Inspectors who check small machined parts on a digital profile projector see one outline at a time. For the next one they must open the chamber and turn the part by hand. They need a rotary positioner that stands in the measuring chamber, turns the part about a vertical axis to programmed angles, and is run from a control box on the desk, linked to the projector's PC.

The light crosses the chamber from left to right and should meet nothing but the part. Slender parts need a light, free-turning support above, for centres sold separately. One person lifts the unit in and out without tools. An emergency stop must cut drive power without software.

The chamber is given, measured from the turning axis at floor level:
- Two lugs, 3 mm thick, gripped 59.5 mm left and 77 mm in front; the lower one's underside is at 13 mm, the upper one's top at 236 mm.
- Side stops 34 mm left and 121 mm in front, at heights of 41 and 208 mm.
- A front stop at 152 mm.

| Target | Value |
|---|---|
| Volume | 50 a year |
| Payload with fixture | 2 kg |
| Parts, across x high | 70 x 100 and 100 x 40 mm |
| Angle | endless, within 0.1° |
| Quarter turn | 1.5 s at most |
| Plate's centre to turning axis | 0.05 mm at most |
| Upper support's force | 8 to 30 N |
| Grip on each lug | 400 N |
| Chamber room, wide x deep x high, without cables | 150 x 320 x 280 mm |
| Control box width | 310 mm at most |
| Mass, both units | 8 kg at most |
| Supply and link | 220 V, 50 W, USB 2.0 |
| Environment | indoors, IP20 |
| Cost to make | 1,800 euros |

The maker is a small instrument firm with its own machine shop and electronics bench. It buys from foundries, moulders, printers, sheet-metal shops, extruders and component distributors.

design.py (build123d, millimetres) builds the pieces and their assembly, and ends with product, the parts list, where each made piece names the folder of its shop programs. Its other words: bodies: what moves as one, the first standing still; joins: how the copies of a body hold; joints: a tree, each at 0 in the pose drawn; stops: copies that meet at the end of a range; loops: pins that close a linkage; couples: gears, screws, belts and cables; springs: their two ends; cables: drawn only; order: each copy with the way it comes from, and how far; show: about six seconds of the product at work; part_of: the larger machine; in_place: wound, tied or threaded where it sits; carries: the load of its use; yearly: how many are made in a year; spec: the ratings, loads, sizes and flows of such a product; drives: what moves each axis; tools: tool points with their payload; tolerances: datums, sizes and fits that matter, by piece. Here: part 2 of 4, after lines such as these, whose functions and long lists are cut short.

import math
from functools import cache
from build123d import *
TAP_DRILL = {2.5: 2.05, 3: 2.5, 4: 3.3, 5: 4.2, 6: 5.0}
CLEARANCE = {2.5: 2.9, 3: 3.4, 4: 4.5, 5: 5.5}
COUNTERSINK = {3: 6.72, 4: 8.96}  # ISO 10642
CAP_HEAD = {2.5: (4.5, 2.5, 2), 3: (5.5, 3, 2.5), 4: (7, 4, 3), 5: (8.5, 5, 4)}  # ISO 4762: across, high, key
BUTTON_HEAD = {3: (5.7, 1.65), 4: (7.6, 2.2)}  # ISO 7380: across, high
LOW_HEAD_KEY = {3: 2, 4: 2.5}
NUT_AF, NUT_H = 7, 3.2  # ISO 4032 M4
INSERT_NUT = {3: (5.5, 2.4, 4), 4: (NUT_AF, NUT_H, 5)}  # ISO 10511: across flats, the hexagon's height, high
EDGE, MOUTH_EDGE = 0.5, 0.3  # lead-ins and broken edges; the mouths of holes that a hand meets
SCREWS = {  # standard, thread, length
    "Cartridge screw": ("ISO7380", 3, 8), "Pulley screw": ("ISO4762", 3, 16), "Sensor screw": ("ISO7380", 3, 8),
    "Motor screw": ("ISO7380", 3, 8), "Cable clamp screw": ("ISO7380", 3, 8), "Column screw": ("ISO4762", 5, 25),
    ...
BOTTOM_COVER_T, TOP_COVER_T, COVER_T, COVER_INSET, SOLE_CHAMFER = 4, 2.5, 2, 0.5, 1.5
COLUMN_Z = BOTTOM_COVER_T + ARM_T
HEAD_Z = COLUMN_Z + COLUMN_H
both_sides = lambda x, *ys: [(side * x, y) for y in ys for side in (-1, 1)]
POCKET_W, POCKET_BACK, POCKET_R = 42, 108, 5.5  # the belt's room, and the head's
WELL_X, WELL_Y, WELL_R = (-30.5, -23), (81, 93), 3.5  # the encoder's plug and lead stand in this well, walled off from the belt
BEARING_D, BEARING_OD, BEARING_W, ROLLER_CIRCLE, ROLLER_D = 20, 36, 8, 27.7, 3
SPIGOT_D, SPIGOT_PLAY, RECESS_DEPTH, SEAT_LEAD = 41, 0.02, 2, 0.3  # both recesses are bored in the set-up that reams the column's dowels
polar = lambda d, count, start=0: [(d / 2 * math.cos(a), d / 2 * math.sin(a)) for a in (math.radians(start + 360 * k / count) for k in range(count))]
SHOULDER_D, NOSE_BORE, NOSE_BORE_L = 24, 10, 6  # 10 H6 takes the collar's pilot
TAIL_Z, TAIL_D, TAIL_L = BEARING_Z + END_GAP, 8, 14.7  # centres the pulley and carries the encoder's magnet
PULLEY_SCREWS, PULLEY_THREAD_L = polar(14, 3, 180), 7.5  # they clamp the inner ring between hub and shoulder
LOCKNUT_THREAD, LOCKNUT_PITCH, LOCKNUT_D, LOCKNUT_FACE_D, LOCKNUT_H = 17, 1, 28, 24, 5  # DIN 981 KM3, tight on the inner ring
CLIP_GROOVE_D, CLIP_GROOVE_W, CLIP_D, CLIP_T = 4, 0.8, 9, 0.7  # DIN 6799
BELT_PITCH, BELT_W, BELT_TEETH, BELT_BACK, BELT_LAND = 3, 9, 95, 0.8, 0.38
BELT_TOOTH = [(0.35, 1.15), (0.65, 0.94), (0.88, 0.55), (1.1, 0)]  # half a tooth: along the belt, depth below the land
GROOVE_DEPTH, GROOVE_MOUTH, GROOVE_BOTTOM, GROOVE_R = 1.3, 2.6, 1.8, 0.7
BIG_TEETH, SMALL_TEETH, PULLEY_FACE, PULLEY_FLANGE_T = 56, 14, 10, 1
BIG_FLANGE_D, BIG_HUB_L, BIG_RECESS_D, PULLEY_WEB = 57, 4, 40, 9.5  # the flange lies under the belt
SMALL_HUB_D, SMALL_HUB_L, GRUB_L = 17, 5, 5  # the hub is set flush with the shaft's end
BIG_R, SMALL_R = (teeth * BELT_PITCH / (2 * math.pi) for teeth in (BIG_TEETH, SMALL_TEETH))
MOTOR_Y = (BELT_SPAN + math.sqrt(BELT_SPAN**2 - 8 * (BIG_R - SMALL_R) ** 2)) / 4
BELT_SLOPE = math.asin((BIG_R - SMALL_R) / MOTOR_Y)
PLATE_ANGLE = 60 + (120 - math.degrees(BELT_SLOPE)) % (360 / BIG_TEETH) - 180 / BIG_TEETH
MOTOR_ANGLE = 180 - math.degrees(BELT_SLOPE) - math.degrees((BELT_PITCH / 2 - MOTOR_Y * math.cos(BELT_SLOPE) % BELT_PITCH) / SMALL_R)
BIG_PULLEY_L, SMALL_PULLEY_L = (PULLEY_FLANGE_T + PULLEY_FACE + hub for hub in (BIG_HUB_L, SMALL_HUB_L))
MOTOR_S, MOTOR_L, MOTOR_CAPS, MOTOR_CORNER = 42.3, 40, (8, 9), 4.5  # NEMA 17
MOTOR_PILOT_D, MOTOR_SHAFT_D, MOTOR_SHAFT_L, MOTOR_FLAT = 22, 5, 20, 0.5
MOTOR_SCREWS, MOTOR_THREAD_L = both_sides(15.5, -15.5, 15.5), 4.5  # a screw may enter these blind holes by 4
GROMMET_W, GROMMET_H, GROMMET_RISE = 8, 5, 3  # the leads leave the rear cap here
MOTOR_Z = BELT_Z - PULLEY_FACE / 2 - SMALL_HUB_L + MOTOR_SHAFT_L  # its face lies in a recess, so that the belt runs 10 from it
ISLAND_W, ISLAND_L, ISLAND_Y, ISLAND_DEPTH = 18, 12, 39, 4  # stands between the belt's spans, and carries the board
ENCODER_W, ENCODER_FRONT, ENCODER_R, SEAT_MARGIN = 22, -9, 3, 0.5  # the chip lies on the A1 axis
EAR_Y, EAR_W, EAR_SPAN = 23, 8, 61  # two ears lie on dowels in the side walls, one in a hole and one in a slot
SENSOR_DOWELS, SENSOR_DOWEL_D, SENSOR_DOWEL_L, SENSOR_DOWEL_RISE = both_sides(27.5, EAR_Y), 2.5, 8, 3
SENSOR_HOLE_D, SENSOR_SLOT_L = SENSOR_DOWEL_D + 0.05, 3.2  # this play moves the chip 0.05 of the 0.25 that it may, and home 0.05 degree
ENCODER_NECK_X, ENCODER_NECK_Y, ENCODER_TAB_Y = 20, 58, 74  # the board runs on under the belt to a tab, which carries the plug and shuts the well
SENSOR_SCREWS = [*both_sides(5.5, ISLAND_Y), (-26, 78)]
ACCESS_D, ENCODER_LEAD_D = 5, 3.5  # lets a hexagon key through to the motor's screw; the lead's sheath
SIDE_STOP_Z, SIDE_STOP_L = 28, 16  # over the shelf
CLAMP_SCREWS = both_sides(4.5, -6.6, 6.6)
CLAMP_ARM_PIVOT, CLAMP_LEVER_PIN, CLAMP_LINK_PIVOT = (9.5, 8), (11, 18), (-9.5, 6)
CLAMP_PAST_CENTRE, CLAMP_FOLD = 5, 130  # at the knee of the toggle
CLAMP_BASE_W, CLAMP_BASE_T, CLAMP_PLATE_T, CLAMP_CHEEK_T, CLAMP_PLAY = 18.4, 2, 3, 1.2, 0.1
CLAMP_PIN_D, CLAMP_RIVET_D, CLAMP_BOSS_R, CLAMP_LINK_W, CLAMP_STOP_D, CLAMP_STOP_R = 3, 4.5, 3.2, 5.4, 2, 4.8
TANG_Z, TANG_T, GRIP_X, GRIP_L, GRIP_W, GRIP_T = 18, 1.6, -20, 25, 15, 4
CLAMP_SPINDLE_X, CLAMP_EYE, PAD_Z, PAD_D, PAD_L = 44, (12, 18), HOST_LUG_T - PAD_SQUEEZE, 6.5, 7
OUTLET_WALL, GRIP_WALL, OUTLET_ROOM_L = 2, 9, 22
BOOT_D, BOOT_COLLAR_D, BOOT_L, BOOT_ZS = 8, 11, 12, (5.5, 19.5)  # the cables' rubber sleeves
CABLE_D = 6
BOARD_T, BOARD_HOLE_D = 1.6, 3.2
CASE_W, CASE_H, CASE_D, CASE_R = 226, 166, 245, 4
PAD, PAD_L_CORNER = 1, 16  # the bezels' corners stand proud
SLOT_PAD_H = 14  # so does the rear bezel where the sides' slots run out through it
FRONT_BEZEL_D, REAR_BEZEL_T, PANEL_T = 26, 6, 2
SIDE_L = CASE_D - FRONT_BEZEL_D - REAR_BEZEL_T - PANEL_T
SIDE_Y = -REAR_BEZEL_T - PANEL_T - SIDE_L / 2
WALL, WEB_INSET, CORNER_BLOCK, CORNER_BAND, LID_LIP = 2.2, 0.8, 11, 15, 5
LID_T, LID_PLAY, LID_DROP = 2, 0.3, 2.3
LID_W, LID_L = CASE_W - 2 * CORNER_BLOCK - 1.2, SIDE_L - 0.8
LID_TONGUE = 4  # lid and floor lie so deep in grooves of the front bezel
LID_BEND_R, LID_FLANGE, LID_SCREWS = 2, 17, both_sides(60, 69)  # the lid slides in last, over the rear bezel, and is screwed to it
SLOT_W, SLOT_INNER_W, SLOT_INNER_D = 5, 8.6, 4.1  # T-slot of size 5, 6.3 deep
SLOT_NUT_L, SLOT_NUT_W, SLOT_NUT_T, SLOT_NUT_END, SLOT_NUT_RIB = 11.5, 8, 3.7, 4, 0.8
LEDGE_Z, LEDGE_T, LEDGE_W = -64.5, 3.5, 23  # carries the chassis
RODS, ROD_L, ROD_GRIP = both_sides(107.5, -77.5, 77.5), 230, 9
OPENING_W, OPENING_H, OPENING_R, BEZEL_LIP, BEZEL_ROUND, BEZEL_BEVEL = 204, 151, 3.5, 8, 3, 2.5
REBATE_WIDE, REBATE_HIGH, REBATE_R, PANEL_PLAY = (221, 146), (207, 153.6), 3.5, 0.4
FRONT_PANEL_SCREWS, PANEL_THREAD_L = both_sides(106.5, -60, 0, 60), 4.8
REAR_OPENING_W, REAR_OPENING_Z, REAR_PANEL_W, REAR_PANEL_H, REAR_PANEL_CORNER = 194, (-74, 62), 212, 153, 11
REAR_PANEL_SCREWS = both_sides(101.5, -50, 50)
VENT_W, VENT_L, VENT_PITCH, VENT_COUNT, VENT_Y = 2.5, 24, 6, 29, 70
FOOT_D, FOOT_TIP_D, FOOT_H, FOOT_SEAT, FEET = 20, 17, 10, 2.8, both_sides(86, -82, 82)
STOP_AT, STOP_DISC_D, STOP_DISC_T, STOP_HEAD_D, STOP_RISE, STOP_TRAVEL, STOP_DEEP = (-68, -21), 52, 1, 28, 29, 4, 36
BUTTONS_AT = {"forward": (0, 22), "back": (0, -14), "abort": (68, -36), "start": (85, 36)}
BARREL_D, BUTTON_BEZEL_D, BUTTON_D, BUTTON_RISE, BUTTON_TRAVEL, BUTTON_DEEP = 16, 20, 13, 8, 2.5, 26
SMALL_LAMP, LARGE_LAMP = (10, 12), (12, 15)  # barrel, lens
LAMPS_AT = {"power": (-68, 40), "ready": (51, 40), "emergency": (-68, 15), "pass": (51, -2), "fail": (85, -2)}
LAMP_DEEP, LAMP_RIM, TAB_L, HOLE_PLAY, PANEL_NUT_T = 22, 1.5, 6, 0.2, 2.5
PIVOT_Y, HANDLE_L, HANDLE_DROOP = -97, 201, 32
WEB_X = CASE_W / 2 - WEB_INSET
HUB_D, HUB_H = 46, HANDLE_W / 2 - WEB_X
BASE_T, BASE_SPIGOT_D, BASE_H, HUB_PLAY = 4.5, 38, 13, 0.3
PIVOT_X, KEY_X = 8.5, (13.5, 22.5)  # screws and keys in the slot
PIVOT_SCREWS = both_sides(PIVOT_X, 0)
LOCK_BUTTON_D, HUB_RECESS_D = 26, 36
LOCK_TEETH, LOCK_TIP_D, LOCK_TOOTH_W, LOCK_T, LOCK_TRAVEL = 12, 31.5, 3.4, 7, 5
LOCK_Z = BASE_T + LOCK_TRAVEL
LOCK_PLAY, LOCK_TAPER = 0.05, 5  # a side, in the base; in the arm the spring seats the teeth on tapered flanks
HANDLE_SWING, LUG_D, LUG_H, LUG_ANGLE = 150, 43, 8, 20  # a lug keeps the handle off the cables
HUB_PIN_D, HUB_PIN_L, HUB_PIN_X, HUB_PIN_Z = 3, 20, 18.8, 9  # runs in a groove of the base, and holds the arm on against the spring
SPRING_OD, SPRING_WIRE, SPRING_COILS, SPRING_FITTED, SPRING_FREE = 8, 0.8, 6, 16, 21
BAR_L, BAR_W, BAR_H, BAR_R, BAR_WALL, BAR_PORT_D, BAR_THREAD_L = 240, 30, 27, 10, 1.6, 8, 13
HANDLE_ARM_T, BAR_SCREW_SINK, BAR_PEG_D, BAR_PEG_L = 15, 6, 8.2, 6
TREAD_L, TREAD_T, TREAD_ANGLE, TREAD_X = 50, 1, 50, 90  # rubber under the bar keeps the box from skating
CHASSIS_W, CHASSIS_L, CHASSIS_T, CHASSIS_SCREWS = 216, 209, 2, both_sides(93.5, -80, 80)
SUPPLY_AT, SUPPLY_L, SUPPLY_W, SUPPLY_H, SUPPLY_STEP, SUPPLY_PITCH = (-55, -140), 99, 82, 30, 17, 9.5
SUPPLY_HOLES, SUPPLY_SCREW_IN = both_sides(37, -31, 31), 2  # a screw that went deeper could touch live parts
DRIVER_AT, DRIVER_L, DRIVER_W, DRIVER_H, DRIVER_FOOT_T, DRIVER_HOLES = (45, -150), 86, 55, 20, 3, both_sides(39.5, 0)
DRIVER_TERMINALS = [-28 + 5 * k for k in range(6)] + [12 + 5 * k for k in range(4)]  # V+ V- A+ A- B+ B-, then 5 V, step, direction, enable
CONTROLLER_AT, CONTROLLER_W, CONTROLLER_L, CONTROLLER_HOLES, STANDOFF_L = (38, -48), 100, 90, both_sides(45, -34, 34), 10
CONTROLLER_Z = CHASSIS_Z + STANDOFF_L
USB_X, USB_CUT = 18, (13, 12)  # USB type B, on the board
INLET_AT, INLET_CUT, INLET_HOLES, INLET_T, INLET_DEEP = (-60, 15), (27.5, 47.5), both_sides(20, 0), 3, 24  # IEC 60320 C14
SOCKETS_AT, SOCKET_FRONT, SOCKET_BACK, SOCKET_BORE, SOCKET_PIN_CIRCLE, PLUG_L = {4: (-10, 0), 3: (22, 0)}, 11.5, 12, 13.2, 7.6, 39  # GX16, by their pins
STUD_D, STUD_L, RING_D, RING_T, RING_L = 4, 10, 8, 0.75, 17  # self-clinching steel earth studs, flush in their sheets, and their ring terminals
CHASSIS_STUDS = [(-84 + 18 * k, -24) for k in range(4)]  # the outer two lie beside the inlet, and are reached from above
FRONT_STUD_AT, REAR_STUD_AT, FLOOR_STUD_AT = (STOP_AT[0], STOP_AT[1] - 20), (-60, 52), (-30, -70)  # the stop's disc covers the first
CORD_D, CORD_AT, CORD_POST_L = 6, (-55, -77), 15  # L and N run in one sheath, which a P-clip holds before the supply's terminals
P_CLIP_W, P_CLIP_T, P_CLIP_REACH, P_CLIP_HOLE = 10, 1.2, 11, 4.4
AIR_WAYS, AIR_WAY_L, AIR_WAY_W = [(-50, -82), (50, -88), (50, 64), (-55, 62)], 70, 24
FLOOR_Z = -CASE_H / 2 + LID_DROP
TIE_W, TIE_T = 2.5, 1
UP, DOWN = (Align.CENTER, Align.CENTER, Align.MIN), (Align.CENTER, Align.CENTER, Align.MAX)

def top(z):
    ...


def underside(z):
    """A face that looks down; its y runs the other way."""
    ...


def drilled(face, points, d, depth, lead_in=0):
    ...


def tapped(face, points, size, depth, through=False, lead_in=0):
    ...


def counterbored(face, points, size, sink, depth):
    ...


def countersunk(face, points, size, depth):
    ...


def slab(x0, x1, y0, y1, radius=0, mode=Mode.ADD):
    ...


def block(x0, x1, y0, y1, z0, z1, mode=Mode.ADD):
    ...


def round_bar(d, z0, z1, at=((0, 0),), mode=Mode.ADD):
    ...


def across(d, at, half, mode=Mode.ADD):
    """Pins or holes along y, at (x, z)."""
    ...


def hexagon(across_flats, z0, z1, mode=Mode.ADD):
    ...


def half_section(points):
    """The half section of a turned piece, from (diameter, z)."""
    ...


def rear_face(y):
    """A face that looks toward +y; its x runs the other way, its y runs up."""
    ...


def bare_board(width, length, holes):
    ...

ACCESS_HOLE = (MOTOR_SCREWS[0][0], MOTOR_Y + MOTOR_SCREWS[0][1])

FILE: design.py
def make_encoder_board():
    """Its origin lies under the chip."""
    half, tab_left, tab_back = ENCODER_W / 2, WELL_X[0] + SEAT_MARGIN, WELL_Y[1] - SEAT_MARGIN
    with BuildPart() as board:
        with BuildSketch() as outline:
            Polygon((-half, ENCODER_FRONT), (half, ENCODER_FRONT), (half, tab_back - ENCODER_NECK_X - half), (-ENCODER_NECK_X, tab_back), (tab_left, tab_back), (tab_left, ENCODER_TAB_Y),
                    (-ENCODER_NECK_X, ENCODER_TAB_Y), (-ENCODER_NECK_X, ENCODER_NECK_Y + ENCODER_NECK_X - half), (-half, ENCODER_NECK_Y), align=None)
            with Locations((0, EAR_Y)):
                Rectangle(EAR_SPAN, EAR_W)
            at_wall, *others = outline.vertices().sort_by_distance((-ENCODER_NECK_X, ENCODER_TAB_Y))
            fillet(others, ENCODER_R)
            fillet(outline.vertices().sort_by_distance(at_wall)[0], POCKET_W / 2 - ENCODER_NECK_X)
            with Locations(SENSOR_DOWELS[1]):
                SlotOverall(SENSOR_SLOT_L, SENSOR_HOLE_D, mode=Mode.SUBTRACT)
        extrude(amount=BOARD_T)
        drilled(top(BOARD_T), SENSOR_DOWELS[:1], SENSOR_HOLE_D, BOARD_T)
        drilled(top(BOARD_T), SENSOR_SCREWS, BOARD_HOLE_D, BOARD_T)
        drilled(top(BOARD_T), [ACCESS_HOLE], ACCESS_D, BOARD_T)
    return board.part


# ======== The control box's pieces

def side_section():
    """The right side; its outer face lies at x = 0."""
    half, lid = CASE_H / 2, CASE_H / 2 - LID_DROP
    with BuildSketch() as section:
        slab(-CORNER_BLOCK - LID_LIP, 0, lid - LID_T - LID_PLAY - WALL, half)
        slab(-CORNER_BLOCK, 0, half - CORNER_BLOCK, half)
        slab(-WALL - WEB_INSET, 0, half - CORNER_BAND, half)
        fillet(section.vertices().group_by(Axis.Y)[-1].sort_by(Axis.X)[-1], CASE_R)
        slab(-CORNER_BLOCK - LID_LIP, -CORNER_BLOCK, lid - LID_T - LID_PLAY, lid + LID_PLAY, mode=Mode.SUBTRACT)
        slab(-WALL - WEB_INSET, -WEB_INSET, 0, half - CORNER_BAND)
        slab(-2 * WALL - WEB_INSET - SLOT_INNER_D, -WEB_INSET, 0, SLOT_INNER_W / 2 + WALL)
        slab(-WALL - WEB_INSET - SLOT_INNER_D, -WALL - WEB_INSET, 0, SLOT_INNER_W / 2, mode=Mode.SUBTRACT)
        slab(-WALL - WEB_INSET, 0, 0, SLOT_W / 2, mode=Mode.SUBTRACT)
        with Locations((RODS[-1][0] - CASE_W / 2, RODS[-1][1])):
            Circle(CLEARANCE[4] / 2, mode=Mode.SUBTRACT)
        mirror(about=Plane.XZ)
        slab(-LEDGE_W, -WALL, LEDGE_Z - LEDGE_T, LEDGE_Z)
    return section.sketch


SIDE_TAPS = [(x - CASE_W / 2, y) for x, y in CHASSIS_SCREWS if x > 0]


def make_case_side():
    with BuildPart() as side:
        extrude(Plane.XZ * side_section(), SIDE_L / 2, both=True)
        tapped(top(LEDGE_Z), SIDE_TAPS, 3, LEDGE_T, through=True)
    return side.part


def case_outline():
    with BuildSketch() as outline:
        RectangleRounded(CASE_W, CASE_H, CASE_R)
    return outline.sketch


def padded_outline():
    """The case's outline with its four proud corners."""
    x, y, run = CASE_W / 2, CASE_H / 2, 3 * PAD
    with BuildSketch() as outline:
        Polygon((0, 0), (x, 0), (x, y - PAD_L_CORNER - run), (x + PAD, y - PAD_L_CORNER), (x + PAD, y + PAD),
                (x - PAD_L_CORNER, y + PAD), (x - PAD_L_CORNER - run, y), (0, y), align=None)
        fillet(outline.vertices().group_by(Axis.Y)[-1].sort_by(Axis.X)[-1], CASE_R + PAD)
        mirror(about=Plane.XZ)
        mirror(about=Plane.YZ)
    return outline.sketch


def panel_seat(play=0):
    """The front panel's outline, notched round the tie rods' bosses."""
    with BuildSketch() as seat:
        for width, height in (REBATE_WIDE, REBATE_HIGH):
            RectangleRounded(width - 2 * play, height - 2 * play, REBATE_R)
    return seat.sketch


def front_opening():
    with BuildSketch() as opening:
        RectangleRounded(OPENING_W, OPENING_H, OPENING_R)
    return opening.sketch


def make_front_bezel():
    """Its back lies on z = 0."""
    with BuildPart() as bezel:
        extrude(case_outline(), FRONT_BEZEL_D)
        fillet(bezel.edges().group_by(Axis.Z)[-1], BEZEL_ROUND)
        extrude(padded_outline(), FRONT_BEZEL_D - BEZEL_ROUND)
        extrude(front_opening(), FRONT_BEZEL_D, mode=Mode.SUBTRACT)
        chamfer(bezel.faces().sort_by(Axis.Z)[-1].inner_wires()[0].edges(), BEZEL_BEVEL)
        extrude(panel_seat(), FRONT_BEZEL_D - BEZEL_LIP, mode=Mode.SUBTRACT)
        with Locations(*[(0, side * (FLOOR_Z + LID_T / 2)) for side in (-1, 1)]):
            Box(CASE_W - 2 * CORNER_BLOCK, LID_T + 2 * LID_PLAY, LID_TONGUE, align=UP, mode=Mode.SUBTRACT)
        tapped(underside(0), RODS, 4, ROD_GRIP + 1.5)
        tapped(underside(FRONT_BEZEL_D - BEZEL_LIP), FRONT_PANEL_SCREWS, 3, PANEL_THREAD_L)
    return bezel.part


def make_rear_bezel():
    with BuildPart() as bezel:
        extrude(padded_outline(), REAR_BEZEL_T)
        with BuildSketch():
            RectangleRounded(CASE_W + 2 * PAD, SLOT_PAD_H, PAD)
        extrude(amount=REAR_BEZEL_T)
        with BuildSketch():
            with Locations(*both_sides(CASE_W / 2, 0)):
                Rectangle(2 * (WALL + WEB_INSET), SLOT_W)
            slab(-REAR_OPENING_W / 2, REAR_OPENING_W / 2, *REAR_OPENING_Z, CASE_R)
            slab(CORNER_BLOCK - CASE_W / 2, CASE_W / 2 - CORNER_BLOCK, -FLOOR_Z - LID_T, CASE_H)  # the lid lies here
        extrude(amount=REAR_BEZEL_T, mode=Mode.SUBTRACT)
        drilled(top(REAR_BEZEL_T), RODS, CLEARANCE[4], REAR_BEZEL_T)
        tapped(top(REAR_BEZEL_T), REAR_PANEL_SCREWS + LID_SCREWS, 3, REAR_BEZEL_T, through=True)
    return bezel.part


def vented_sheet(vent_y, back):
    with BuildSketch() as sheet:
        slab(-LID_W / 2, LID_W / 2, -LID_L / 2 - LID_TONGUE, back)
        fillet(sheet.vertices().group_by(Axis.Y)[0], 2)
        with Locations((0, vent_y)), GridLocations(VENT_PITCH, 0, VENT_COUNT, 1):
            SlotOverall(VENT_L, VENT_W, rotation=90, mode=Mode.SUBTRACT)
    return sheet.sketch


LID_BEND_Y = -SIDE_Y - LID_BEND_R
LID_HOLES = [(x, z + FLOOR_Z + LID_T) for x, z in LID_SCREWS]


def make_case_lid():
    """It lies in grooves on three sides and on the rear bezel; its flange covers the rear panel's top."""
    with BuildPart() as lid:
        extrude(vented_sheet(VENT_Y, LID_BEND_Y), LID_T)
        with BuildSketch(Plane.YZ) as flange:
            slab(LID_BEND_Y - LID_T, LID_T - SIDE_Y, LID_T - LID_FLANGE, LID_T)
            fillet(flange.vertices().group_by(Axis.Y)[-1].sort_by(Axis.X)[-1], LID_BEND_R + LID_T)
            slab(LID_BEND_Y - LID_FLANGE, -SIDE_Y, -2 * LID_FLANGE, 0, LID_BEND_R, Mode.SUBTRACT)
        extrude(amount=LID_W / 2, both=True)
        drilled(rear_face(LID_T - SIDE_Y), LID_HOLES, CLEARANCE[3], LID_T)
    return lid.part


def make_case_floor():
    with BuildPart() as floor:
        extrude(vented_sheet(0, LID_L / 2), LID_T)  # air comes in under the supply
        drilled(top(LID_T), FEET, CLEARANCE[4], LID_T)
        drilled(top(LID_T), [FLOOR_STUD_AT], STUD_D, LID_T)
    return floor.part


def on_chassis(at, holes, turn=0):
    """A unit's holes in the chassis' own coordinates."""
    return [tuple((Pos(at[0], at[1] - SIDE_Y) * Rot(0, 0, turn) * Pos(*hole)).position)[:2] for hole in holes]


SUPPLY_SCREWS, DRIVER_SCREWS = on_chassis(SUPPLY_AT, SUPPLY_HOLES, 90), on_chassis(DRIVER_AT, DRIVER_HOLES)
STANDOFFS, STUD_HOLES = on_chassis(CONTROLLER_AT, CONTROLLER_HOLES), on_chassis((0, 0), CHASSIS_STUDS)
CORD_POST = on_chassis(CORD_AT, [(-P_CLIP_REACH, 0)])


def make_chassis():
    with BuildPart() as chassis:
        with BuildSketch():
            RectangleRounded(CHASSIS_W, CHASSIS_L, 3)
            with Locations(*AIR_WAYS):
                SlotOverall(AIR_WAY_L, AIR_WAY_W, mode=Mode.SUBTRACT)
        extrude(amount=CHASSIS_T)
        drilled(top(CHASSIS_T), CHASSIS_SCREWS + SUPPLY_SCREWS + DRIVER_SCREWS + STANDOFFS, CLEARANCE[3], CHASSIS_T)
        drilled(top(CHASSIS_T), CORD_POST, CLEARANCE[4], CHASSIS_T)
        drilled(top(CHASSIS_T), STUD_HOLES, STUD_D, CHASSIS_T)
    return chassis.part


def lamp_size(name):
    return LARGE_LAMP if name in ("pass", "fail") else SMALL_LAMP


def make_front_panel():
    with BuildPart() as panel:
        extrude(panel_seat(PANEL_PLAY), PANEL_T)
        drilled(top(PANEL_T), [STOP_AT, *BUTTONS_AT.values()], BARREL_D + HOLE_PLAY, PANEL_T)
        for name, at in LAMPS_AT.items():
            drilled(top(PANEL_T), [at], lamp_size(name)[0] + HOLE_PLAY, PANEL_T)
        drilled(top(PANEL_T), FRONT_PANEL_SCREWS, CLEARANCE[3], PANEL_T)
        drilled(top(PANEL_T), [FRONT_STUD_AT], STUD_D, PANEL_T)
    return panel.part


INLET_SCREWS = [(INLET_AT[0] + x, INLET_AT[1] + z) for x, z in INLET_HOLES]


def make_rear_panel():
    """Drawn as seen from inside the box."""
    with BuildPart() as panel:
        with BuildSketch() as outline:
            Rectangle(REAR_PANEL_W, REAR_PANEL_H)
            chamfer(outline.vertices(), REAR_PANEL_CORNER)
            with Locations(INLET_AT):
                RectangleRounded(*INLET_CUT, 1, mode=Mode.SUBTRACT)
            with Locations((CONTROLLER_AT[0] + USB_X, CONTROLLER_Z + BOARD_T + USB_CUT[1] / 2 - 0.5)):
                RectangleRounded(*USB_CUT, 0.5, mode=Mode.SUBTRACT)
        extrude(amount=PANEL_T)
        drilled(top(PANEL_T), SOCKETS_AT.values(), BARREL_D + HOLE_PLAY, PANEL_T)
        drilled(top(PANEL_T), REAR_PANEL_SCREWS + LID_SCREWS + INLET_SCREWS, CLEARANCE[3], PANEL_T)
        drilled(top(PANEL_T), [REAR_STUD_AT], STUD_D, PANEL_T)
    return panel.part


def make_controller_board():
    return bare_board(CONTROLLER_W, CONTROLLER_L, CONTROLLER_HOLES)


def lock_teeth(play=0, turn=0):
    with BuildSketch() as teeth:
        Circle(LOCK_BUTTON_D / 2 + play)
        with PolarLocations(0, LOCK_TEETH // 2, turn, 180):
            Rectangle(LOCK_TIP_D + 2 * play, LOCK_TOOTH_W + 2 * play)
    return teeth.sketch


def lock_wedges(more=0, mode=Mode.ADD):
    """The teeth's tapered ends, or with more room at their tips, their seats in the arm."""
    high = LOCK_Z + LOCK_T - BASE_H + more
    with BuildSketch(Plane.YZ.shift_origin((0, 0, BASE_H))) as flanks:
        Trapezoid(LOCK_TOOTH_W, high, 90 - LOCK_TAPER, align=(Align.CENTER, Align.MIN))
    for k in range(LOCK_TEETH // 2):
        extrude(Rot(0, 0, 360 * k / LOCK_TEETH) * flanks.sketch, LOCK_TIP_D / 2 + more, both=True, mode=mode)


def sector(d, middle, angle):
    with BuildSketch() as part_circle:
        with BuildLine():
            arc = CenterArc((0, 0), d / 2, middle - angle / 2, angle)
            Polyline(arc @ 1, (0, 0), arc @ 0)
        make_face()
    return part_circle.sketch


def make_pivot_base(side=1):
    """Fixed in the case's T-slot. Its teeth are turned by the handle's droop, so there is a right and a left one."""
    lug = 90 + side * (90 + HANDLE_DROOP - HANDLE_SWING / 2)
    with BuildPart() as base:
        round_bar(HUB_D, 0, BASE_T)
        round_bar(BASE_SPIGOT_D, BASE_T, BASE_H)
        chamfer(base.edges().group_by(Axis.Z)[-1], EDGE)
        extrude(top(BASE_T) * sector(LUG_D, lug, LUG_ANGLE), LUG_H)
        with BuildSketch(top(HUB_PIN_Z)):
            add(sector(HUB_D, lug + 180, HANDLE_SWING + 60))
            Circle(HUB_PIN_X - HUB_PIN_D / 2 - HUB_PLAY, mode=Mode.SUBTRACT)
        extrude(amount=HUB_PIN_D / 2 + HUB_PLAY, both=True, mode=Mode.SUBTRACT)
        extrude(top(BASE_T) * lock_teeth(LOCK_PLAY, side * HANDLE_DROOP), BASE_H, mode=Mode.SUBTRACT)
        round_bar(SPRING_OD - 2 * SPRING_WIRE - 0.8, BASE_T, BASE_T + 3)  # centres the spring
        for end in (-1, 1):
            block(*sorted(end * x for x in KEY_X), HUB_PLAY - SLOT_W / 2, SLOT_W / 2 - HUB_PLAY, -WALL, 0)
        countersunk(top(BASE_T), PIVOT_SCREWS, 4, BASE_T)
    return base.part


def make_right_pivot_base():
    return make_pivot_base(1)


def make_left_pivot_base():
    return make_pivot_base(-1)


def make_lock_button():
    """Its teeth lie half in the base and half in the arm; pressed in, they leave the arm."""
    with BuildPart() as button:
        round_bar(LOCK_BUTTON_D, LOCK_Z, HUB_H)
        fillet(button.edges().group_by(Axis.Z)[-1], 1)
        extrude(top(LOCK_Z) * lock_teeth(), BASE_H - LOCK_Z)
        lock_wedges()
        round_bar(SPRING_OD + 0.8, LOCK_Z, BASE_T + SPRING_FITTED, mode=Mode.SUBTRACT)
    return button.part


def make_lock_spring():
    with BuildPart() as spring:
        round_bar(SPRING_OD, 0, SPRING_FITTED)
        round_bar(SPRING_OD - 2 * SPRING_WIRE, 0, SPRING_FITTED, mode=Mode.SUBTRACT)
    return spring.part


ARM_INNER = BAR_L / 2 - WEB_X
BAR_PEGS = both_sides(BAR_W / 2 - BAR_WALL - HUB_PLAY - BAR_PEG_D / 2, 0)


def make_handle_arm():
    """The bar lies toward -x."""
    outer = ARM_INNER + HANDLE_ARM_T
    with BuildPart() as arm:
        with BuildSketch(top(ARM_INNER)):
            slab(-HANDLE_L - BAR_W / 2, BAR_R, -BAR_H / 2, BAR_H / 2, BAR_R)
        extrude(amount=HANDLE_ARM_T)
        chamfer(arm.edges().group_by(Axis.Z)[-1], 4.5)
        with BuildSketch(top(ARM_INNER)):  # ribbed on the inner side
            with Locations((-HANDLE_L / 2 - 3, 0)), GridLocations(26, 0, 6, 1):
                RectangleRounded(23, BAR_H - 8, 2)
        extrude(amount=HANDLE_ARM_T - 4, mode=Mode.SUBTRACT)
        rim = HUB_H - 1
        revolve(half_section([(0, BASE_T + HUB_PLAY), (HUB_D, BASE_T + HUB_PLAY), (HUB_D, rim - 1.5), (HUB_D - 3, rim), (0, rim)]), Axis.Z)
        drilled(underside(BASE_T + HUB_PLAY), [(0, 0)], BASE_SPIGOT_D + 2 * HUB_PLAY, BASE_H - BASE_T, EDGE)
        extrude(sector(LUG_D + 2 * HUB_PLAY, 180, HANDLE_SWING + LUG_ANGLE), BASE_T + LUG_H + HUB_PLAY, mode=Mode.SUBTRACT)
        lock_wedges(2 * HUB_PLAY, Mode.SUBTRACT)
        across(HUB_PIN_D, [(HUB_PIN_X, HUB_PIN_Z)], HUB_D / 2, Mode.SUBTRACT)
        drilled(top(HUB_H), [(0, 0)], LOCK_BUTTON_D + 2 * HUB_PLAY, HUB_H)
        drilled(top(rim), [(0, 0)], HUB_RECESS_D, 1.5)
        round_bar(BAR_PEG_D, ARM_INNER - BAR_PEG_L, ARM_INNER, [(x - HANDLE_L, y) for x, y in BAR_PEGS])
        counterbored(top(outer), [(-HANDLE_L, 0)], 5, BAR_SCREW_SINK, HANDLE_ARM_T)
    return arm.part


def bar_section():
    with BuildSketch() as section:
        RectangleRounded(BAR_W, BAR_H, BAR_R)
        RectangleRounded(BAR_W - 2 * BAR_WALL, BAR_H - 2 * BAR_WALL, BAR_R - BAR_WALL, mode=Mode.SUBTRACT)
        Rectangle(BAR_WALL, BAR_H - BAR_WALL)
        Circle(BAR_PORT_D / 2)
        Circle(TAP_DRILL[5] / 2, mode=Mode.SUBTRACT)
    return section.sketch


def make_handle_bar():
    with BuildPart() as bar:
        extrude(bar_section(), BAR_L / 2, both=True)
        for end in (top(BAR_L / 2), underside(-BAR_L / 2)):
            tapped(end, [(0, 0)], 5, BAR_THREAD_L, through=True)
    return bar.part


def make_handle_tread():
    """It lies round the bar's lower front corner."""
    with BuildPart() as tread:
        with BuildSketch():
            add(sector(2 * (BAR_R + TREAD_T), 270 - TREAD_ANGLE / 2, TREAD_ANGLE))
            Circle(BAR_R, mode=Mode.SUBTRACT)
        extrude(amount=TREAD_L / 2, both=True)
    return tread.part


# ======== Bought parts

@cache
def screw(name):
    standard, size, length = SCREWS[name]
    with BuildPart() as body:
        round_bar(size, -length, 0)
        chamfer(body.edges().group_by(Axis.Z)[0], 0.12 * size)
        if standard == "ISO4762":
            across, high, key = CAP_HEAD[size]
            round_bar(across, 0, high)
            chamfer(body.edges().group_by(Axis.Z)[-1], 0.09 * size)
        elif standard == "ISO7380":
            (across, high), key = BUTTON_HEAD[size], LOW_HEAD_KEY[size]
            round_bar(across, 0, high)
            fillet(body.edges().group_by(Axis.Z)[-1], 0.85 * high)
        else:
            high, key = 0, LOW_HEAD_KEY[size]
            Cone(size / 2, COUNTERSINK[size] / 2, (COUNTERSINK[size] - size) / 2, align=DOWN)
        hexagon(key, high - 0.42 * size, high, Mode.SUBTRACT)
    return body.part


@cache
def nut(across_flats=NUT_AF, high=NUT_H, thread=4):
    with BuildPart() as body:
        hexagon(across_flats, 0, high)
        round_bar(thread, 0, high, mode=Mode.SUBTRACT)
    return body.part

@cache
def insert_nut(thread):
    across_flats, flats_high, high = INSERT_NUT[thread]
    with BuildPart() as body:
        hexagon(across_flats, 0, flats_high)
        round_bar(across_flats - 0.4, flats_high, high)
        round_bar(thread, 0, high, mode=Mode.SUBTRACT)
    return body.part


@cache
def ring(outside, inside, high):
    with BuildPart() as body:
        round_bar(outside, 0, high)
        round_bar(inside, 0, high, mode=Mode.SUBTRACT)
    return body.part


@cache
def pin(d, z0, z1):
    with BuildPart() as body:
        round_bar(d, z0, z1)
        chamfer(body.edges().filter_by(GeomType.CIRCLE), 0.1 * d)
    return body.part


def make_slot_nut():
    """Its shoulders bear on z = 0."""
    with BuildPart() as body:
        for width, high in ((SLOT_NUT_W, 0), (SLOT_W - 0.2, SLOT_NUT_RIB)):
            block(SLOT_NUT_END - SLOT_NUT_L, SLOT_NUT_END, -width / 2, width / 2, -SLOT_NUT_T, high)
        round_bar(4, -SLOT_NUT_T, SLOT_NUT_RIB, mode=Mode.SUBTRACT)
    return body.part


def make_handle_pin():
    with BuildPart() as body:
        with BuildSketch():
            Circle(HUB_PIN_D / 2)
            Circle(HUB_PIN_D / 2 - 0.6, mode=Mode.SUBTRACT)
            slab(0, HUB_PIN_D, -0.2, 0.2, mode=Mode.SUBTRACT)
        extrude(amount=HUB_PIN_L / 2, both=True)
    return body.part


RACE_GAP, RACE_V = 0.5, ROLLER_D / math.sqrt(2)


def race(d, ridge=0):
    """From one face to the other, round the rollers' V."""
    low, high = BEARING_W / 2 - RACE_V, BEARING_W / 2 + RACE_V
    return [(d, 0), (d, low), *[(d + ridge, low)] * bool(ridge), (d + ridge + 2 * RACE_V, BEARING_W / 2), *[(d + ridge, high)] * bool(ridge), (d, high), (d, BEARING_W)]


def make_bearing_outer_ring():
    with BuildPart() as body:
        revolve(half_section([*race(ROLLER_CIRCLE + RACE_GAP), (BEARING_OD, BEARING_W), (BEARING_OD, 0)]), Axis.Z)
        chamfer(body.edges().filter_by(GeomType.CIRCLE).group_by(SortBy.RADIUS)[-1], 0.4)
    return body.part


def make_bearing_inner_ring():
    with BuildPart() as body:
        revolve(half_section([*race(ROLLER_CIRCLE - RACE_GAP, RACE_GAP), (BEARING_D, BEARING_W), (BEARING_D, 0)]), Axis.Z)
        chamfer(body.edges().filter_by(GeomType.CIRCLE).group_by(SortBy.RADIUS)[0], 0.4)
    return body.part


def make_locknut():
    """Its narrow face lies on z = 0."""
    with BuildPart() as body:
        revolve(half_section([(LOCKNUT_THREAD, 0), (LOCKNUT_FACE_D, 0), (LOCKNUT_D, 1.2), (LOCKNUT_D, LOCKNUT_H), (LOCKNUT_THREAD, LOCKNUT_H)]), Axis.Z)
        with PolarLocations(LOCKNUT_D / 2, 4):
            Box(3.8, 4, LOCKNUT_H, align=UP, mode=Mode.SUBTRACT)
    return body.part


def make_quill_clip():
    with BuildPart() as clip:
        with BuildSketch():
            Circle(CLIP_D / 2)
            Circle(CLIP_GROOVE_D / 2, mode=Mode.SUBTRACT)
            slab(0, CLIP_D, -0.42 * CLIP_GROOVE_D, 0.42 * CLIP_GROOVE_D, mode=Mode.SUBTRACT)
        extrude(amount=CLIP_T)
    return clip.part


def motor_section():
    with BuildSketch() as section:
        Rectangle(MOTOR_S, MOTOR_S)
        chamfer(section.vertices(), MOTOR_CORNER)
    return section.sketch


def make_motor_caps():
    with BuildPart() as caps:
        extrude(motor_section(), -MOTOR_CAPS[0])
        round_bar(MOTOR_PILOT_D, 0, 2)
        extrude(top(-MOTOR_L) * motor_section(), MOTOR_CAPS[1])
        round_bar(MOTOR_SHAFT_D + 0.1, 2 - MOTOR_L, 2, mode=Mode.SUBTRACT)
        drilled(top(0), MOTOR_SCREWS, 3, MOTOR_THREAD_L)
        with Locations((-(MOTOR_S + GROMMET_RISE) / 2, 0, MOTOR_CAPS[1] / 2 - MOTOR_L)):
            Box(GROMMET_RISE, GROMMET_W, GROMMET_H)
        drilled(underside(-MOTOR_L), MOTOR_SCREWS, 5.6, 1.2)
    return caps.part


def make_motor_stator():
    with BuildPart() as stator:
        extrude(top(-MOTOR_CAPS[0]) * motor_section(), sum(MOTOR_CAPS) - MOTOR_L)
        drilled(top(0), [(0, 0)], MOTOR_PILOT_D + 0.3, MOTOR_L)
    return stator.part


def make_motor_rotor():
    with BuildPart() as rotor:
        round_bar(MOTOR_SHAFT_D, 2.2 - MOTOR_L, MOTOR_SHAFT_L)
        chamfer(rotor.edges().group_by(Axis.Z)[-1], 0.3)
        round_bar(MOTOR_PILOT_D, MOTOR_CAPS[1] - MOTOR_L + 0.1, -MOTOR_CAPS[0] - 0.1)
        block(-3, 3, MOTOR_SHAFT_D / 2 - MOTOR_FLAT, 3, MOTOR_SHAFT_L - 15, MOTOR_SHAFT_L, Mode.SUBTRACT)
    return rotor.part


def toothed_rim(teeth):
    radius = teeth * BELT_PITCH / (2 * math.pi) - BELT_LAND
    with BuildSketch() as groove:
        Polygon((0.3, GROOVE_MOUTH / 2), (-GROOVE_DEPTH, GROOVE_BOTTOM / 2), (-GROOVE_DEPTH, -GROOVE_BOTTOM / 2), (0.3, -GROOVE_MOUTH / 2), align=None)
        fillet(groove.vertices().sort_by(Axis.X)[:2], GROOVE_R)
    with BuildSketch() as rim:
        Circle(radius)
        with PolarLocations(radius, teeth):
            add(groove.sketch, mode=Mode.SUBTRACT)
    return rim.sketch


def make_spindle_pulley():
    with BuildPart() as pulley:
        round_bar(BIG_FLANGE_D, 0, PULLEY_FLANGE_T)
        extrude(top(PULLEY_FLANGE_T) * toothed_rim(BIG_TEETH), PULLEY_FACE)
        round_bar(SHOULDER_D, BIG_PULLEY_L - BIG_HUB_L, BIG_PULLEY_L)
        drilled(underside(0), [(0, 0)], BIG_RECESS_D, BIG_PULLEY_L - PULLEY_WEB)
        drilled(top(BIG_PULLEY_L), [(0, 0)], TAIL_D, BIG_PULLEY_L, SEAT_LEAD)
        drilled(top(BIG_PULLEY_L), PULLEY_SCREWS, CLEARANCE[3], BIG_PULLEY_L)
    return pulley.part


GRUBS = [(Rot(0, 0, turn) * Pos(0, 0, SMALL_PULLEY_L - SMALL_HUB_L / 2) * Rot(0, 90, 0), reach) for turn, reach in ((0, MOTOR_SHAFT_D / 2), (90, MOTOR_SHAFT_D / 2 - MOTOR_FLAT))]


def make_motor_pulley():
    """Its teeth lie toward the motor."""
    with BuildPart() as pulley:
        round_bar(SMALL_HUB_D, 0, PULLEY_FLANGE_T)
        extrude(top(PULLEY_FLANGE_T) * toothed_rim(SMALL_TEETH), PULLEY_FACE)
        round_bar(SMALL_HUB_D, SMALL_PULLEY_L - SMALL_HUB_L, SMALL_PULLEY_L)
        round_bar(MOTOR_SHAFT_D, 0, SMALL_PULLEY_L, mode=Mode.SUBTRACT)
        with Locations(*[place for place, _ in GRUBS]):
            Cylinder(1.5, SMALL_HUB_D, align=UP, mode=Mode.SUBTRACT)
    return pulley.part


def make_grub_screw():
    with BuildPart() as body:
        round_bar(3, -GRUB_L, 0)
        chamfer(body.edges().group_by(Axis.Z)[0], 0.36)
        hexagon(1.5, -2, 0, Mode.SUBTRACT)
    return body.part


def on_belt(s, h):
    """The point s along the loop from where it leaves the large pulley, and h outside the pitch line."""
    a, run = BELT_SLOPE, MOTOR_Y * math.cos(BELT_SLOPE)
    if s < run:
        return (BIG_R + h) * math.sin(a) + s * math.cos(a), (BIG_R + h) * math.cos(a) - s * math.sin(a)
    s -= run
    if s < SMALL_R * (math.pi - 2 * a):
        t = math.pi / 2 - a - s / SMALL_R
        return MOTOR_Y + (SMALL_R + h) * math.cos(t), (SMALL_R + h) * math.sin(t)
    s -= SMALL_R * (math.pi - 2 * a)
    if s < run:
        return MOTOR_Y + (SMALL_R + h) * math.sin(a) - s * math.cos(a), -(SMALL_R + h) * math.cos(a) - s * math.sin(a)
    t = a - math.pi / 2 - (s - run) / BIG_R
    return (BIG_R + h) * math.cos(t), (BIG_R + h) * math.sin(t)


def make_belt():
    half = [(u, -BELT_LAND - depth) for u, depth in BELT_TOOTH]
    inside = [on_belt((k + 0.5) * BELT_PITCH + u, h) for k in range(BELT_TEETH) for u, h in [(-u, h) for u, h in half[::-1]] + half]
    (x0, y0), (x1, y1) = on_belt(0, BELT_BACK), on_belt(MOTOR_Y * math.cos(BELT_SLOPE), BELT_BACK)
    with BuildPart() as belt:
        with BuildLine() as back:
            Line((x0, y0), (x1, y1))
            ThreePointArc((x1, y1), (MOTOR_Y + SMALL_R + BELT_BACK, 0), (x1, -y1))
            Line((x1, -y1), (x0, -y0))
            ThreePointArc((x0, -y0), (-BIG_R - BELT_BACK, 0), (x0, y0))
        extrude(Face(back.wire(), [Wire.make_polygon(inside)]), amount=BELT_W, dir=(0, 0, 1))
    return belt.part


def make_cable_sleeve():
    """Its collar lies on z = 0."""
    with BuildPart() as boot:
        revolve(half_section([(CABLE_D, 1 - GRIP_WALL), (BOOT_D, 1 - GRIP_WALL), (BOOT_D, 0), (BOOT_COLLAR_D, 0), (BOOT_COLLAR_D, 2), (BOOT_D, BOOT_L), (CABLE_D, BOOT_L)]), Axis.Z)
    return boot.part


CORD_AXIS_Z = P_CLIP_T + CORD_D / 2


def make_mains_clip():
    """The cord runs along y, and the screw lies toward -x."""
    with BuildPart() as clip:
        with BuildSketch(Plane.XZ):
            slab(-P_CLIP_REACH - P_CLIP_W / 2, 0, 0, 2 * P_CLIP_T)
            with Locations((0, CORD_AXIS_Z)):
                Circle(CORD_AXIS_Z)
                Circle(CORD_D / 2, mode=Mode.SUBTRACT)
        extrude(amount=P_CLIP_W / 2, both=True)
        drilled(top(2 * P_CLIP_T), [(-P_CLIP_REACH, 0)], P_CLIP_HOLE, 2 * P_CLIP_T)
    return clip.part


def make_cable_tie():
    with BuildPart() as tie:
        with BuildSketch():
            SlotCenterToCenter(CABLE_D, CABLE_D + 2 * TIE_T)
            slab(-2.5, 2.5, CABLE_D / 2, CABLE_D / 2 + 3.6, 0.5)
            SlotCenterToCenter(CABLE_D, CABLE_D, mode=Mode.SUBTRACT)
        extrude(amount=TIE_W / 2, both=True)
    return tie.part


LINK_L = math.dist(CLAMP_LEVER_PIN, CLAMP_LINK_PIVOT) / 2 / math.cos(math.radians(CLAMP_PAST_CENTRE / 2))
bearing_of = lambda start, end: math.degrees(math.atan2(end[1] - start[1], end[0] - start[0]))
toward = lambda start, angle, length: (start[0] + length * math.cos(math.radians(angle)), start[1] + length * math.sin(math.radians(angle)))


def toggle(fold):
    """The knee, and the directions of link, lever and arm, with the knee folded open so far."""
    half = (fold - CLAMP_PAST_CENTRE) / 2
    span = 2 * LINK_L * math.cos(math.radians(half))
    base, lug = math.dist(CLAMP_LINK_PIVOT, CLAMP_ARM_PIVOT), math.dist(CLAMP_LEVER_PIN, CLAMP_ARM_PIVOT)
    line = bearing_of(CLAMP_LINK_PIVOT, CLAMP_ARM_PIVOT) + math.degrees(math.acos((base**2 + span**2 - lug**2) / (2 * base * span)))
    return toward(CLAMP_LINK_PIVOT, line + half, LINK_L), line + half, line - half, bearing_of(CLAMP_ARM_PIVOT, toward(CLAMP_LINK_PIVOT, line, span))


KNEE, LINK_SHUT, LEVER_SHUT, ARM_SHUT = toggle(0)
LEVER_IN = CLAMP_PLATE_T / 2 + CLAMP_PLAY
LEVER_OUT = LEVER_IN + CLAMP_CHEEK_T


def hull_of(*rounds):
    with BuildSketch(Plane.XZ) as outline:
        for at, radius in rounds:
            with Locations(at):
                Circle(radius)
        make_hull()
    return outline.sketch


def make_clamp_base():
    inner, pivots = LEVER_OUT + CLAMP_PLAY, [CLAMP_ARM_PIVOT, CLAMP_LINK_PIVOT]
    outer, ends = inner + CLAMP_CHEEK_T, (CLAMP_LINK_PIVOT[0] - 3.5, CLAMP_ARM_PIVOT[0] + 3.5)
    with BuildPart() as base:
        with BuildSketch(Plane.XZ) as cheek:
            Polygon((ends[0], 0), (ends[1], 0), (ends[1], CLAMP_ARM_PIVOT[1] + 3.5), (ends[0], CLAMP_LINK_PIVOT[1] + 3.2), align=None)
            fillet(cheek.vertices().filter_by_position(Axis.Y, 5, 25), 3)
        extrude(amount=outer, both=True)
        block(*ends, -inner, inner, 0, 20, Mode.SUBTRACT)
        with BuildSketch():
            slab(*ends, -CLAMP_BASE_W / 2, CLAMP_BASE_W / 2, 2)
        extrude(amount=CLAMP_BASE_T)
        across(CLAMP_RIVET_D, pivots, outer + 0.7)
        across(CLAMP_RIVET_D, pivots, LEVER_IN, Mode.SUBTRACT)
        across(CLAMP_PIN_D, pivots, LEVER_IN)
        drilled(top(CLAMP_BASE_T), CLAMP_SCREWS, CLEARANCE[2.5], CLAMP_BASE_T)
    return base.part


def make_clamp_lever():
    """Drawn shut. Two rivets between its cheeks meet the link at the ends of its swing."""
    aside = math.degrees(math.asin((CLAMP_LINK_W + CLAMP_STOP_D) / 2 / CLAMP_STOP_R))
    stops = [toward(KNEE, LINK_SHUT + 180 + turn, CLAMP_STOP_R) for turn in (-aside, CLAMP_FOLD + aside)]
    heel = (CLAMP_LINK_PIVOT[0] - 3, TANG_Z - 1.2)
    with BuildPart() as lever:
        extrude(hull_of((CLAMP_LEVER_PIN, CLAMP_BOSS_R), (KNEE, CLAMP_BOSS_R), (heel, 2)), LEVER_OUT, both=True)
        block(-20, 20, -LEVER_IN, LEVER_IN, 0, 25, Mode.SUBTRACT)
        block(GRIP_X - GRIP_L + 4, heel[0] + 3, -LEVER_OUT, LEVER_OUT, TANG_Z - TANG_T / 2, TANG_Z + TANG_T / 2)
        across(CLAMP_PIN_D, [CLAMP_LEVER_PIN, KNEE], LEVER_OUT)
        across(CLAMP_STOP_D, stops, LEVER_OUT)
    return lever.part


def make_clamp_grip():
    tip = GRIP_X - GRIP_L
    with BuildPart() as grip:
        with BuildSketch(top(TANG_Z)):
            with BuildLine():
                ThreePointArc((tip + GRIP_W / 2, GRIP_W / 2), (tip, 0), (tip + GRIP_W / 2, -GRIP_W / 2))
                for side in (-1, 1):
                    TangentArc((tip + GRIP_W / 2, side * GRIP_W / 2), (GRIP_X, side * (LEVER_OUT + 1.4)), tangent=(1, 0))
                Line((GRIP_X, LEVER_OUT + 1.4), (GRIP_X, -LEVER_OUT - 1.4))
            make_face()
        extrude(amount=GRIP_T / 2, both=True)
        fillet(grip.faces().filter_by(Axis.Z).edges(), 1)
        block(tip + 4, GRIP_X, -LEVER_OUT, LEVER_OUT, TANG_Z - TANG_T / 2, TANG_Z + TANG_T / 2, Mode.SUBTRACT)
    return grip.part


def make_clamp_link():
    with BuildPart() as link:
        with BuildSketch(Plane.XZ):
            SlotArc(Edge.make_line((0, 0), (LINK_L, 0)), CLAMP_LINK_W)
        extrude(amount=CLAMP_PLATE_T / 2, both=True)
        across(CLAMP_PIN_D + CLAMP_PLAY, [(0, 0), (LINK_L, 0)], CLAMP_PLATE_T, Mode.SUBTRACT)
    return link.part


def make_clamp_arm():
    """Drawn shut. It deepens toward its pivot, and bears the rated force at 150 MPa."""
    neck = (CLAMP_SPINDLE_X - NUT_AF, sum(CLAMP_EYE) / 2)
    with BuildPart() as arm:
        extrude(hull_of((CLAMP_ARM_PIVOT, CLAMP_BOSS_R), (CLAMP_LEVER_PIN, CLAMP_BOSS_R), (neck, CLAMP_EYE[1] - neck[1])), CLAMP_PLATE_T / 2, both=True)
        block(neck[0], CLAMP_SPINDLE_X, -CLAMP_PLATE_T / 2, CLAMP_PLATE_T / 2, *CLAMP_EYE)
        round_bar(NUT_AF, *CLAMP_EYE, [(CLAMP_SPINDLE_X, 0)])
        round_bar(4.2, *CLAMP_EYE, [(CLAMP_SPINDLE_X, 0)], Mode.SUBTRACT)
        across(CLAMP_PIN_D + CLAMP_PLAY, [CLAMP_ARM_PIVOT, CLAMP_LEVER_PIN], CLAMP_PLATE_T, Mode.SUBTRACT)
    return arm.part


def make_clamp_spindle():
    """The stud with its two locknuts."""
    with BuildPart() as stud:
        round_bar(4, PAD_Z + 3, CLAMP_EYE[1] + 3)
        hexagon(NUT_AF, CLAMP_EYE[0] - 2.2, CLAMP_EYE[0])
        hexagon(NUT_AF, CLAMP_EYE[1], CLAMP_EYE[1] + 2.2)
    return stud.part


def make_thrust_stud():
    """Set by a hexagon key from behind; its pad's tip lies on z = 0."""
    with BuildPart() as stud:
        round_bar(4, 3, SIDE_STOP_L)
        chamfer(stud.edges().filter_by(GeomType.CIRCLE), 0.4)
        hexagon(2, SIDE_STOP_L - 2.5, SIDE_STOP_L, Mode.SUBTRACT)
    return stud.part


def make_pad():
    """Its tip lies on z = 0."""
    with BuildPart() as pad:
        round_bar(PAD_D, 0, PAD_L)
        fillet(pad.edges().group_by(Axis.Z)[0], 1.5)
        round_bar(4, 3, PAD_L, mode=Mode.SUBTRACT)
    return pad.part


BUTTON_TABS, LAMP_TABS, STOP_TABS = both_sides(4, 0), both_sides(2.5, 0), both_sides(4, -4, 4)


def solder_tabs(at, z):
    with Locations(*[(x, y, z) for x, y in at]):
        Box(0.6, 2.8, TAB_L, align=DOWN)


def make_stop_body():
    with BuildPart() as body:
        round_bar(20, 0, 10)
        fillet(body.edges().group_by(Axis.Z)[-1], 1.2)
        round_bar(BARREL_D, -14, 0)
        round_bar(BARREL_D - 1, -STOP_DEEP, -14)
        solder_tabs(STOP_TABS, -STOP_DEEP)
        drilled(top(10), [(0, 0)], 13.2, 3 + STOP_TRAVEL)
    return body.part


def make_stop_head():
    with BuildPart() as head:
        round_bar(STOP_HEAD_D, 10 + STOP_TRAVEL, STOP_RISE)
        fillet(head.edges().group_by(Axis.Z)[-1], 6)
        fillet(head.edges().group_by(Axis.Z)[0], 1.5)
        round_bar(13, 7, 10 + STOP_TRAVEL)
    return head.part


def make_button_body():
    with BuildPart() as body:
        round_bar(BUTTON_BEZEL_D, 0, 4)
        chamfer(body.edges().group_by(Axis.Z)[-1], 2)
        round_bar(BARREL_D, -14, 0)
        round_bar(BARREL_D - 2, -BUTTON_DEEP, -14)
        solder_tabs(BUTTON_TABS, -BUTTON_DEEP)
        drilled(top(4), [(0, 0)], BUTTON_D + 0.2, 4 + BUTTON_TRAVEL)
    return body.part


def make_button_cap():
    with BuildPart() as cap:
        round_bar(BUTTON_D, 0, BUTTON_RISE)
        fillet(cap.edges().group_by(Axis.Z)[-1], 3)
    return cap.part


@cache
def lamp(barrel, lens):
    with BuildPart() as body:
        round_bar(lens, 0, 2.5)
        chamfer(body.edges().group_by(Axis.Z)[-1], 0.6)
        round_bar(lens - 2 * LAMP_RIM, 0, 4.5)
        fillet(body.edges().group_by(Axis.Z)[-1], 1.8)
        round_bar(barrel, -LAMP_DEEP, 0)
        solder_tabs(LAMP_TABS, -LAMP_DEEP)
    return body.part


def make_foot():
    with BuildPart() as foot:
        with Locations((0, 0, -FOOT_H)):
            Cone(FOOT_TIP_D / 2, FOOT_D / 2, FOOT_H, align=UP)
        drilled(top(0), [(0, 0)], 4.3, FOOT_H)
        drilled(underside(-FOOT_H), [(0, 0)], 9, FOOT_H - FOOT_SEAT)
    return foot.part


SUPPLY_TERMINALS = [(SUPPLY_L / 2 - SUPPLY_STEP / 2, 3 - SUPPLY_W / 2 + (k + 0.5) * SUPPLY_PITCH) for k in range(5)]  # V+ V- earth N L
SUPPLY_TERMINAL_Z = SUPPLY_H - 13


SUPPLY_EDGE, SUPPLY_FLOOR_T = SUPPLY_L / 2 - SUPPLY_STEP, 4


def make_power_supply():
    with BuildPart() as supply:
        block(-SUPPLY_L / 2, SUPPLY_EDGE, -SUPPLY_W / 2, SUPPLY_W / 2, 0, SUPPLY_H)
        Box(SUPPLY_L, SUPPLY_W, SUPPLY_FLOOR_T, align=UP)
        with Locations((-SUPPLY_STEP / 2, 0, SUPPLY_H)), GridLocations(8, 8, 8, 8):
            Cylinder(2.5, 2, mode=Mode.SUBTRACT)
        drilled(underside(0), SUPPLY_HOLES, 3, SUPPLY_FLOOR_T - 0.2)
    return supply.part


def make_supply_terminals():
    first, last = SUPPLY_TERMINALS[0][1] - SUPPLY_PITCH / 2, SUPPLY_TERMINALS[-1][1] + SUPPLY_PITCH / 2
    with BuildPart() as strip:
        block(SUPPLY_EDGE, SUPPLY_L / 2 - 2, first, last, SUPPLY_FLOOR_T, SUPPLY_TERMINAL_Z)
        for k in range(len(SUPPLY_TERMINALS) + 1):
            block(SUPPLY_EDGE, SUPPLY_L / 2 - 2, first + k * SUPPLY_PITCH - 0.75, first + k * SUPPLY_PITCH + 0.75, SUPPLY_FLOOR_T, SUPPLY_H - 5)
        block(SUPPLY_EDGE, SUPPLY_L / 2, first - 0.75, last + 0.75, SUPPLY_H - 5, SUPPLY_H - 4)  # finger guard
        round_bar(6.6, SUPPLY_TERMINAL_Z, SUPPLY_TERMINAL_Z + 2.5, SUPPLY_TERMINALS)
    return strip.part


DRIVER_STRIP_W, DRIVER_STRIP_H = 10, 16


def make_stepper_driver():
    with BuildPart() as driver:
        Box(DRIVER_L, DRIVER_W, DRIVER_FOOT_T, align=UP)
        Box(DRIVER_L - 15, DRIVER_W, DRIVER_H, align=UP)
        for group in (DRIVER_TERMINALS[:6], DRIVER_TERMINALS[6:]):
            block(group[0] - 2.5, group[-1] + 2.5, DRIVER_W / 2, DRIVER_W / 2 + DRIVER_STRIP_W, 4, DRIVER_STRIP_H)
        with Locations((0, 0, DRIVER_H)), GridLocations(6, 0, 11, 1):
            Box(3, DRIVER_W, 6, mode=Mode.SUBTRACT)
        drilled(top(DRIVER_FOOT_T), DRIVER_HOLES, CLEARANCE[3], DRIVER_FOOT_T)
    return driver.part


INLET_TABS = {"L": (-7, -15.5), "N": (7, -15.5), "earth": (0, -11.5), "L in": (-4, 10.5), "N in": (4, 10.5), "L out": (-4, 17.5), "N out": (4, 17.5)}
ROCKER_AT, ROCKER_TILT = (0, 14, 2), 9


def make_mains_inlet():
    with BuildPart() as inlet:
        with BuildSketch():
            RectangleRounded(31, 51.5, 2)
            with Locations(*INLET_HOLES):
                Circle(5)
            make_hull()
        extrude(amount=INLET_T)
        with BuildSketch():
            RectangleRounded(INLET_CUT[0] - 0.4, INLET_CUT[1] - 0.4, 2.3)
        extrude(amount=-INLET_DEEP)
        with BuildSketch(top(INLET_T)), Locations((0, -13.5)):
            Polygon((-12.3, -8.3), (12.3, -8.3), (12.3, 3.3), (7.3, 8.3), (-7.3, 8.3), (-12.3, 3.3), align=None)
        extrude(amount=-16.5, mode=Mode.SUBTRACT)
        with Locations(*[(*INLET_TABS[pole], -14) for pole in ("L", "N", "earth")]):
            Box(2, 4, 15.5, align=UP)
        with Locations(*[(*at, -INLET_DEEP) for at in INLET_TABS.values()]):
            Box(0.8, 4.8, 8, align=DOWN)
        with Locations((0, ROCKER_AT[1], INLET_T)):
            Box(19.2, 13, 18, mode=Mode.SUBTRACT)
        with BuildSketch(top(INLET_T)):  # the fuse drawer
            Rectangle(24, 8)
            Rectangle(23, 7, mode=Mode.SUBTRACT)
        extrude(amount=-1.5, mode=Mode.SUBTRACT)
        countersunk(top(INLET_T), INLET_HOLES, 3, INLET_T)
    return inlet.part


def make_mains_rocker():
    with BuildPart() as rocker:
        with BuildSketch(Plane.XZ):
            Polygon((-8.8, 3.2), (0, 1.8), (8.8, 3.2), (8.2, -3), (-8.2, -3), align=None)
        extrude(amount=6.3, both=True)
    return rocker.part


def socket_pins(count):
    return polar(SOCKET_PIN_CIRCLE, count, 90 + 180 / count)


def make_socket_shell():
    """GX16; the panel's back lies on z = 0."""
    with BuildPart() as shell:
        round_bar(BARREL_D, -6, SOCKET_FRONT)
        round_bar(19, -2.5, 0)
        round_bar(SOCKET_BORE, -6, SOCKET_FRONT, mode=Mode.SUBTRACT)
        block(-1.1, 1.1, 6, 7.2, 1, SOCKET_FRONT, Mode.SUBTRACT)  # the plug's keyway
    return shell.part


def make_socket_insert(count):
    """The insulator with its pins."""
    with BuildPart() as insert:
        round_bar(SOCKET_BORE, -7.5, 1)
        round_bar(1.5, -SOCKET_BACK, SOCKET_FRONT - 2, socket_pins(count))
    return insert.part


def make_plug(count):
    with BuildPart() as plug:
        revolve(half_section([(0, 1), (12.9, 1), (12.9, 15), (17, 15), (17, PLUG_L - 10), (11, PLUG_L - 7), (11, PLUG_L), (0, PLUG_L)]), Axis.Z)
        block(-0.9, 0.9, 6, 6.9, 1, SOCKET_FRONT)
        block(-8.5, 8.5, -2.5, 2.5, PLUG_L - 6, PLUG_L - 1)  # cable clamp
        round_bar(1.6, 1, SOCKET_FRONT, socket_pins(count), Mode.SUBTRACT)
        drilled(top(PLUG_L), [(0, 0)], CABLE_D + 0.4, 12)
    return plug.part


def make_plug_ring():
    with BuildPart() as body:
        round_bar(19, 5, 14.9)
        round_bar(BARREL_D, 5, SOCKET_FRONT + 1, mode=Mode.SUBTRACT)
        round_bar(13, 5, 14.9, mode=Mode.SUBTRACT)
    return body.part


def make_earth_stud():
    with BuildPart() as stud:
        round_bar(STUD_D, 0, STUD_L)
        chamfer(stud.edges().group_by(Axis.Z)[-1], 0.4)
    return stud.part


def make_ring_terminal():
    with BuildPart() as terminal:
        with BuildSketch():
            Circle(RING_D / 2)
            slab(0, 8, -1.4, 1.4)
            Circle(4.3 / 2, mode=Mode.SUBTRACT)
        extrude(amount=RING_T)
        with BuildSketch(Plane.YZ.offset(7)), Locations((0, 2.15)):
            Circle(2.15)
        extrude(amount=RING_L - 7)
    return terminal.part


# ======== Places

FLIP = Rot(180, 0, 0)
TO_LEFT, TO_RIGHT = Location(Plane((0, 0, 0), (0, -1, 0), (-1, 0, 0))), Location(Plane.YZ)  # z toward -x, toward +x
TO_FRONT, TO_REAR = Location(Plane.XZ), Location(rear_face(0))
LOWER, UPPER = Pos(0, 0, COLUMN_Z), Pos(0, 0, HEAD_Z) * Rot(0, 180, 0)
TABLE = LOWER * Rot(0, 0, PLATE_ANGLE)
UNITS = (LOWER, UPPER)
MOTOR = Pos(0, MOTOR_Y, MOTOR_Z) * FLIP
SHAFT = MOTOR * Rot(0, 0, -MOTOR_ANGLE)
SMALL_PULLEY = SHAFT * Pos(0, 0, MOTOR_SHAFT_L - SMALL_PULLEY_L)
ENCODER = Pos(0, 0, BOTTOM_COVER_T + ISLAND_DEPTH - BOARD_T)
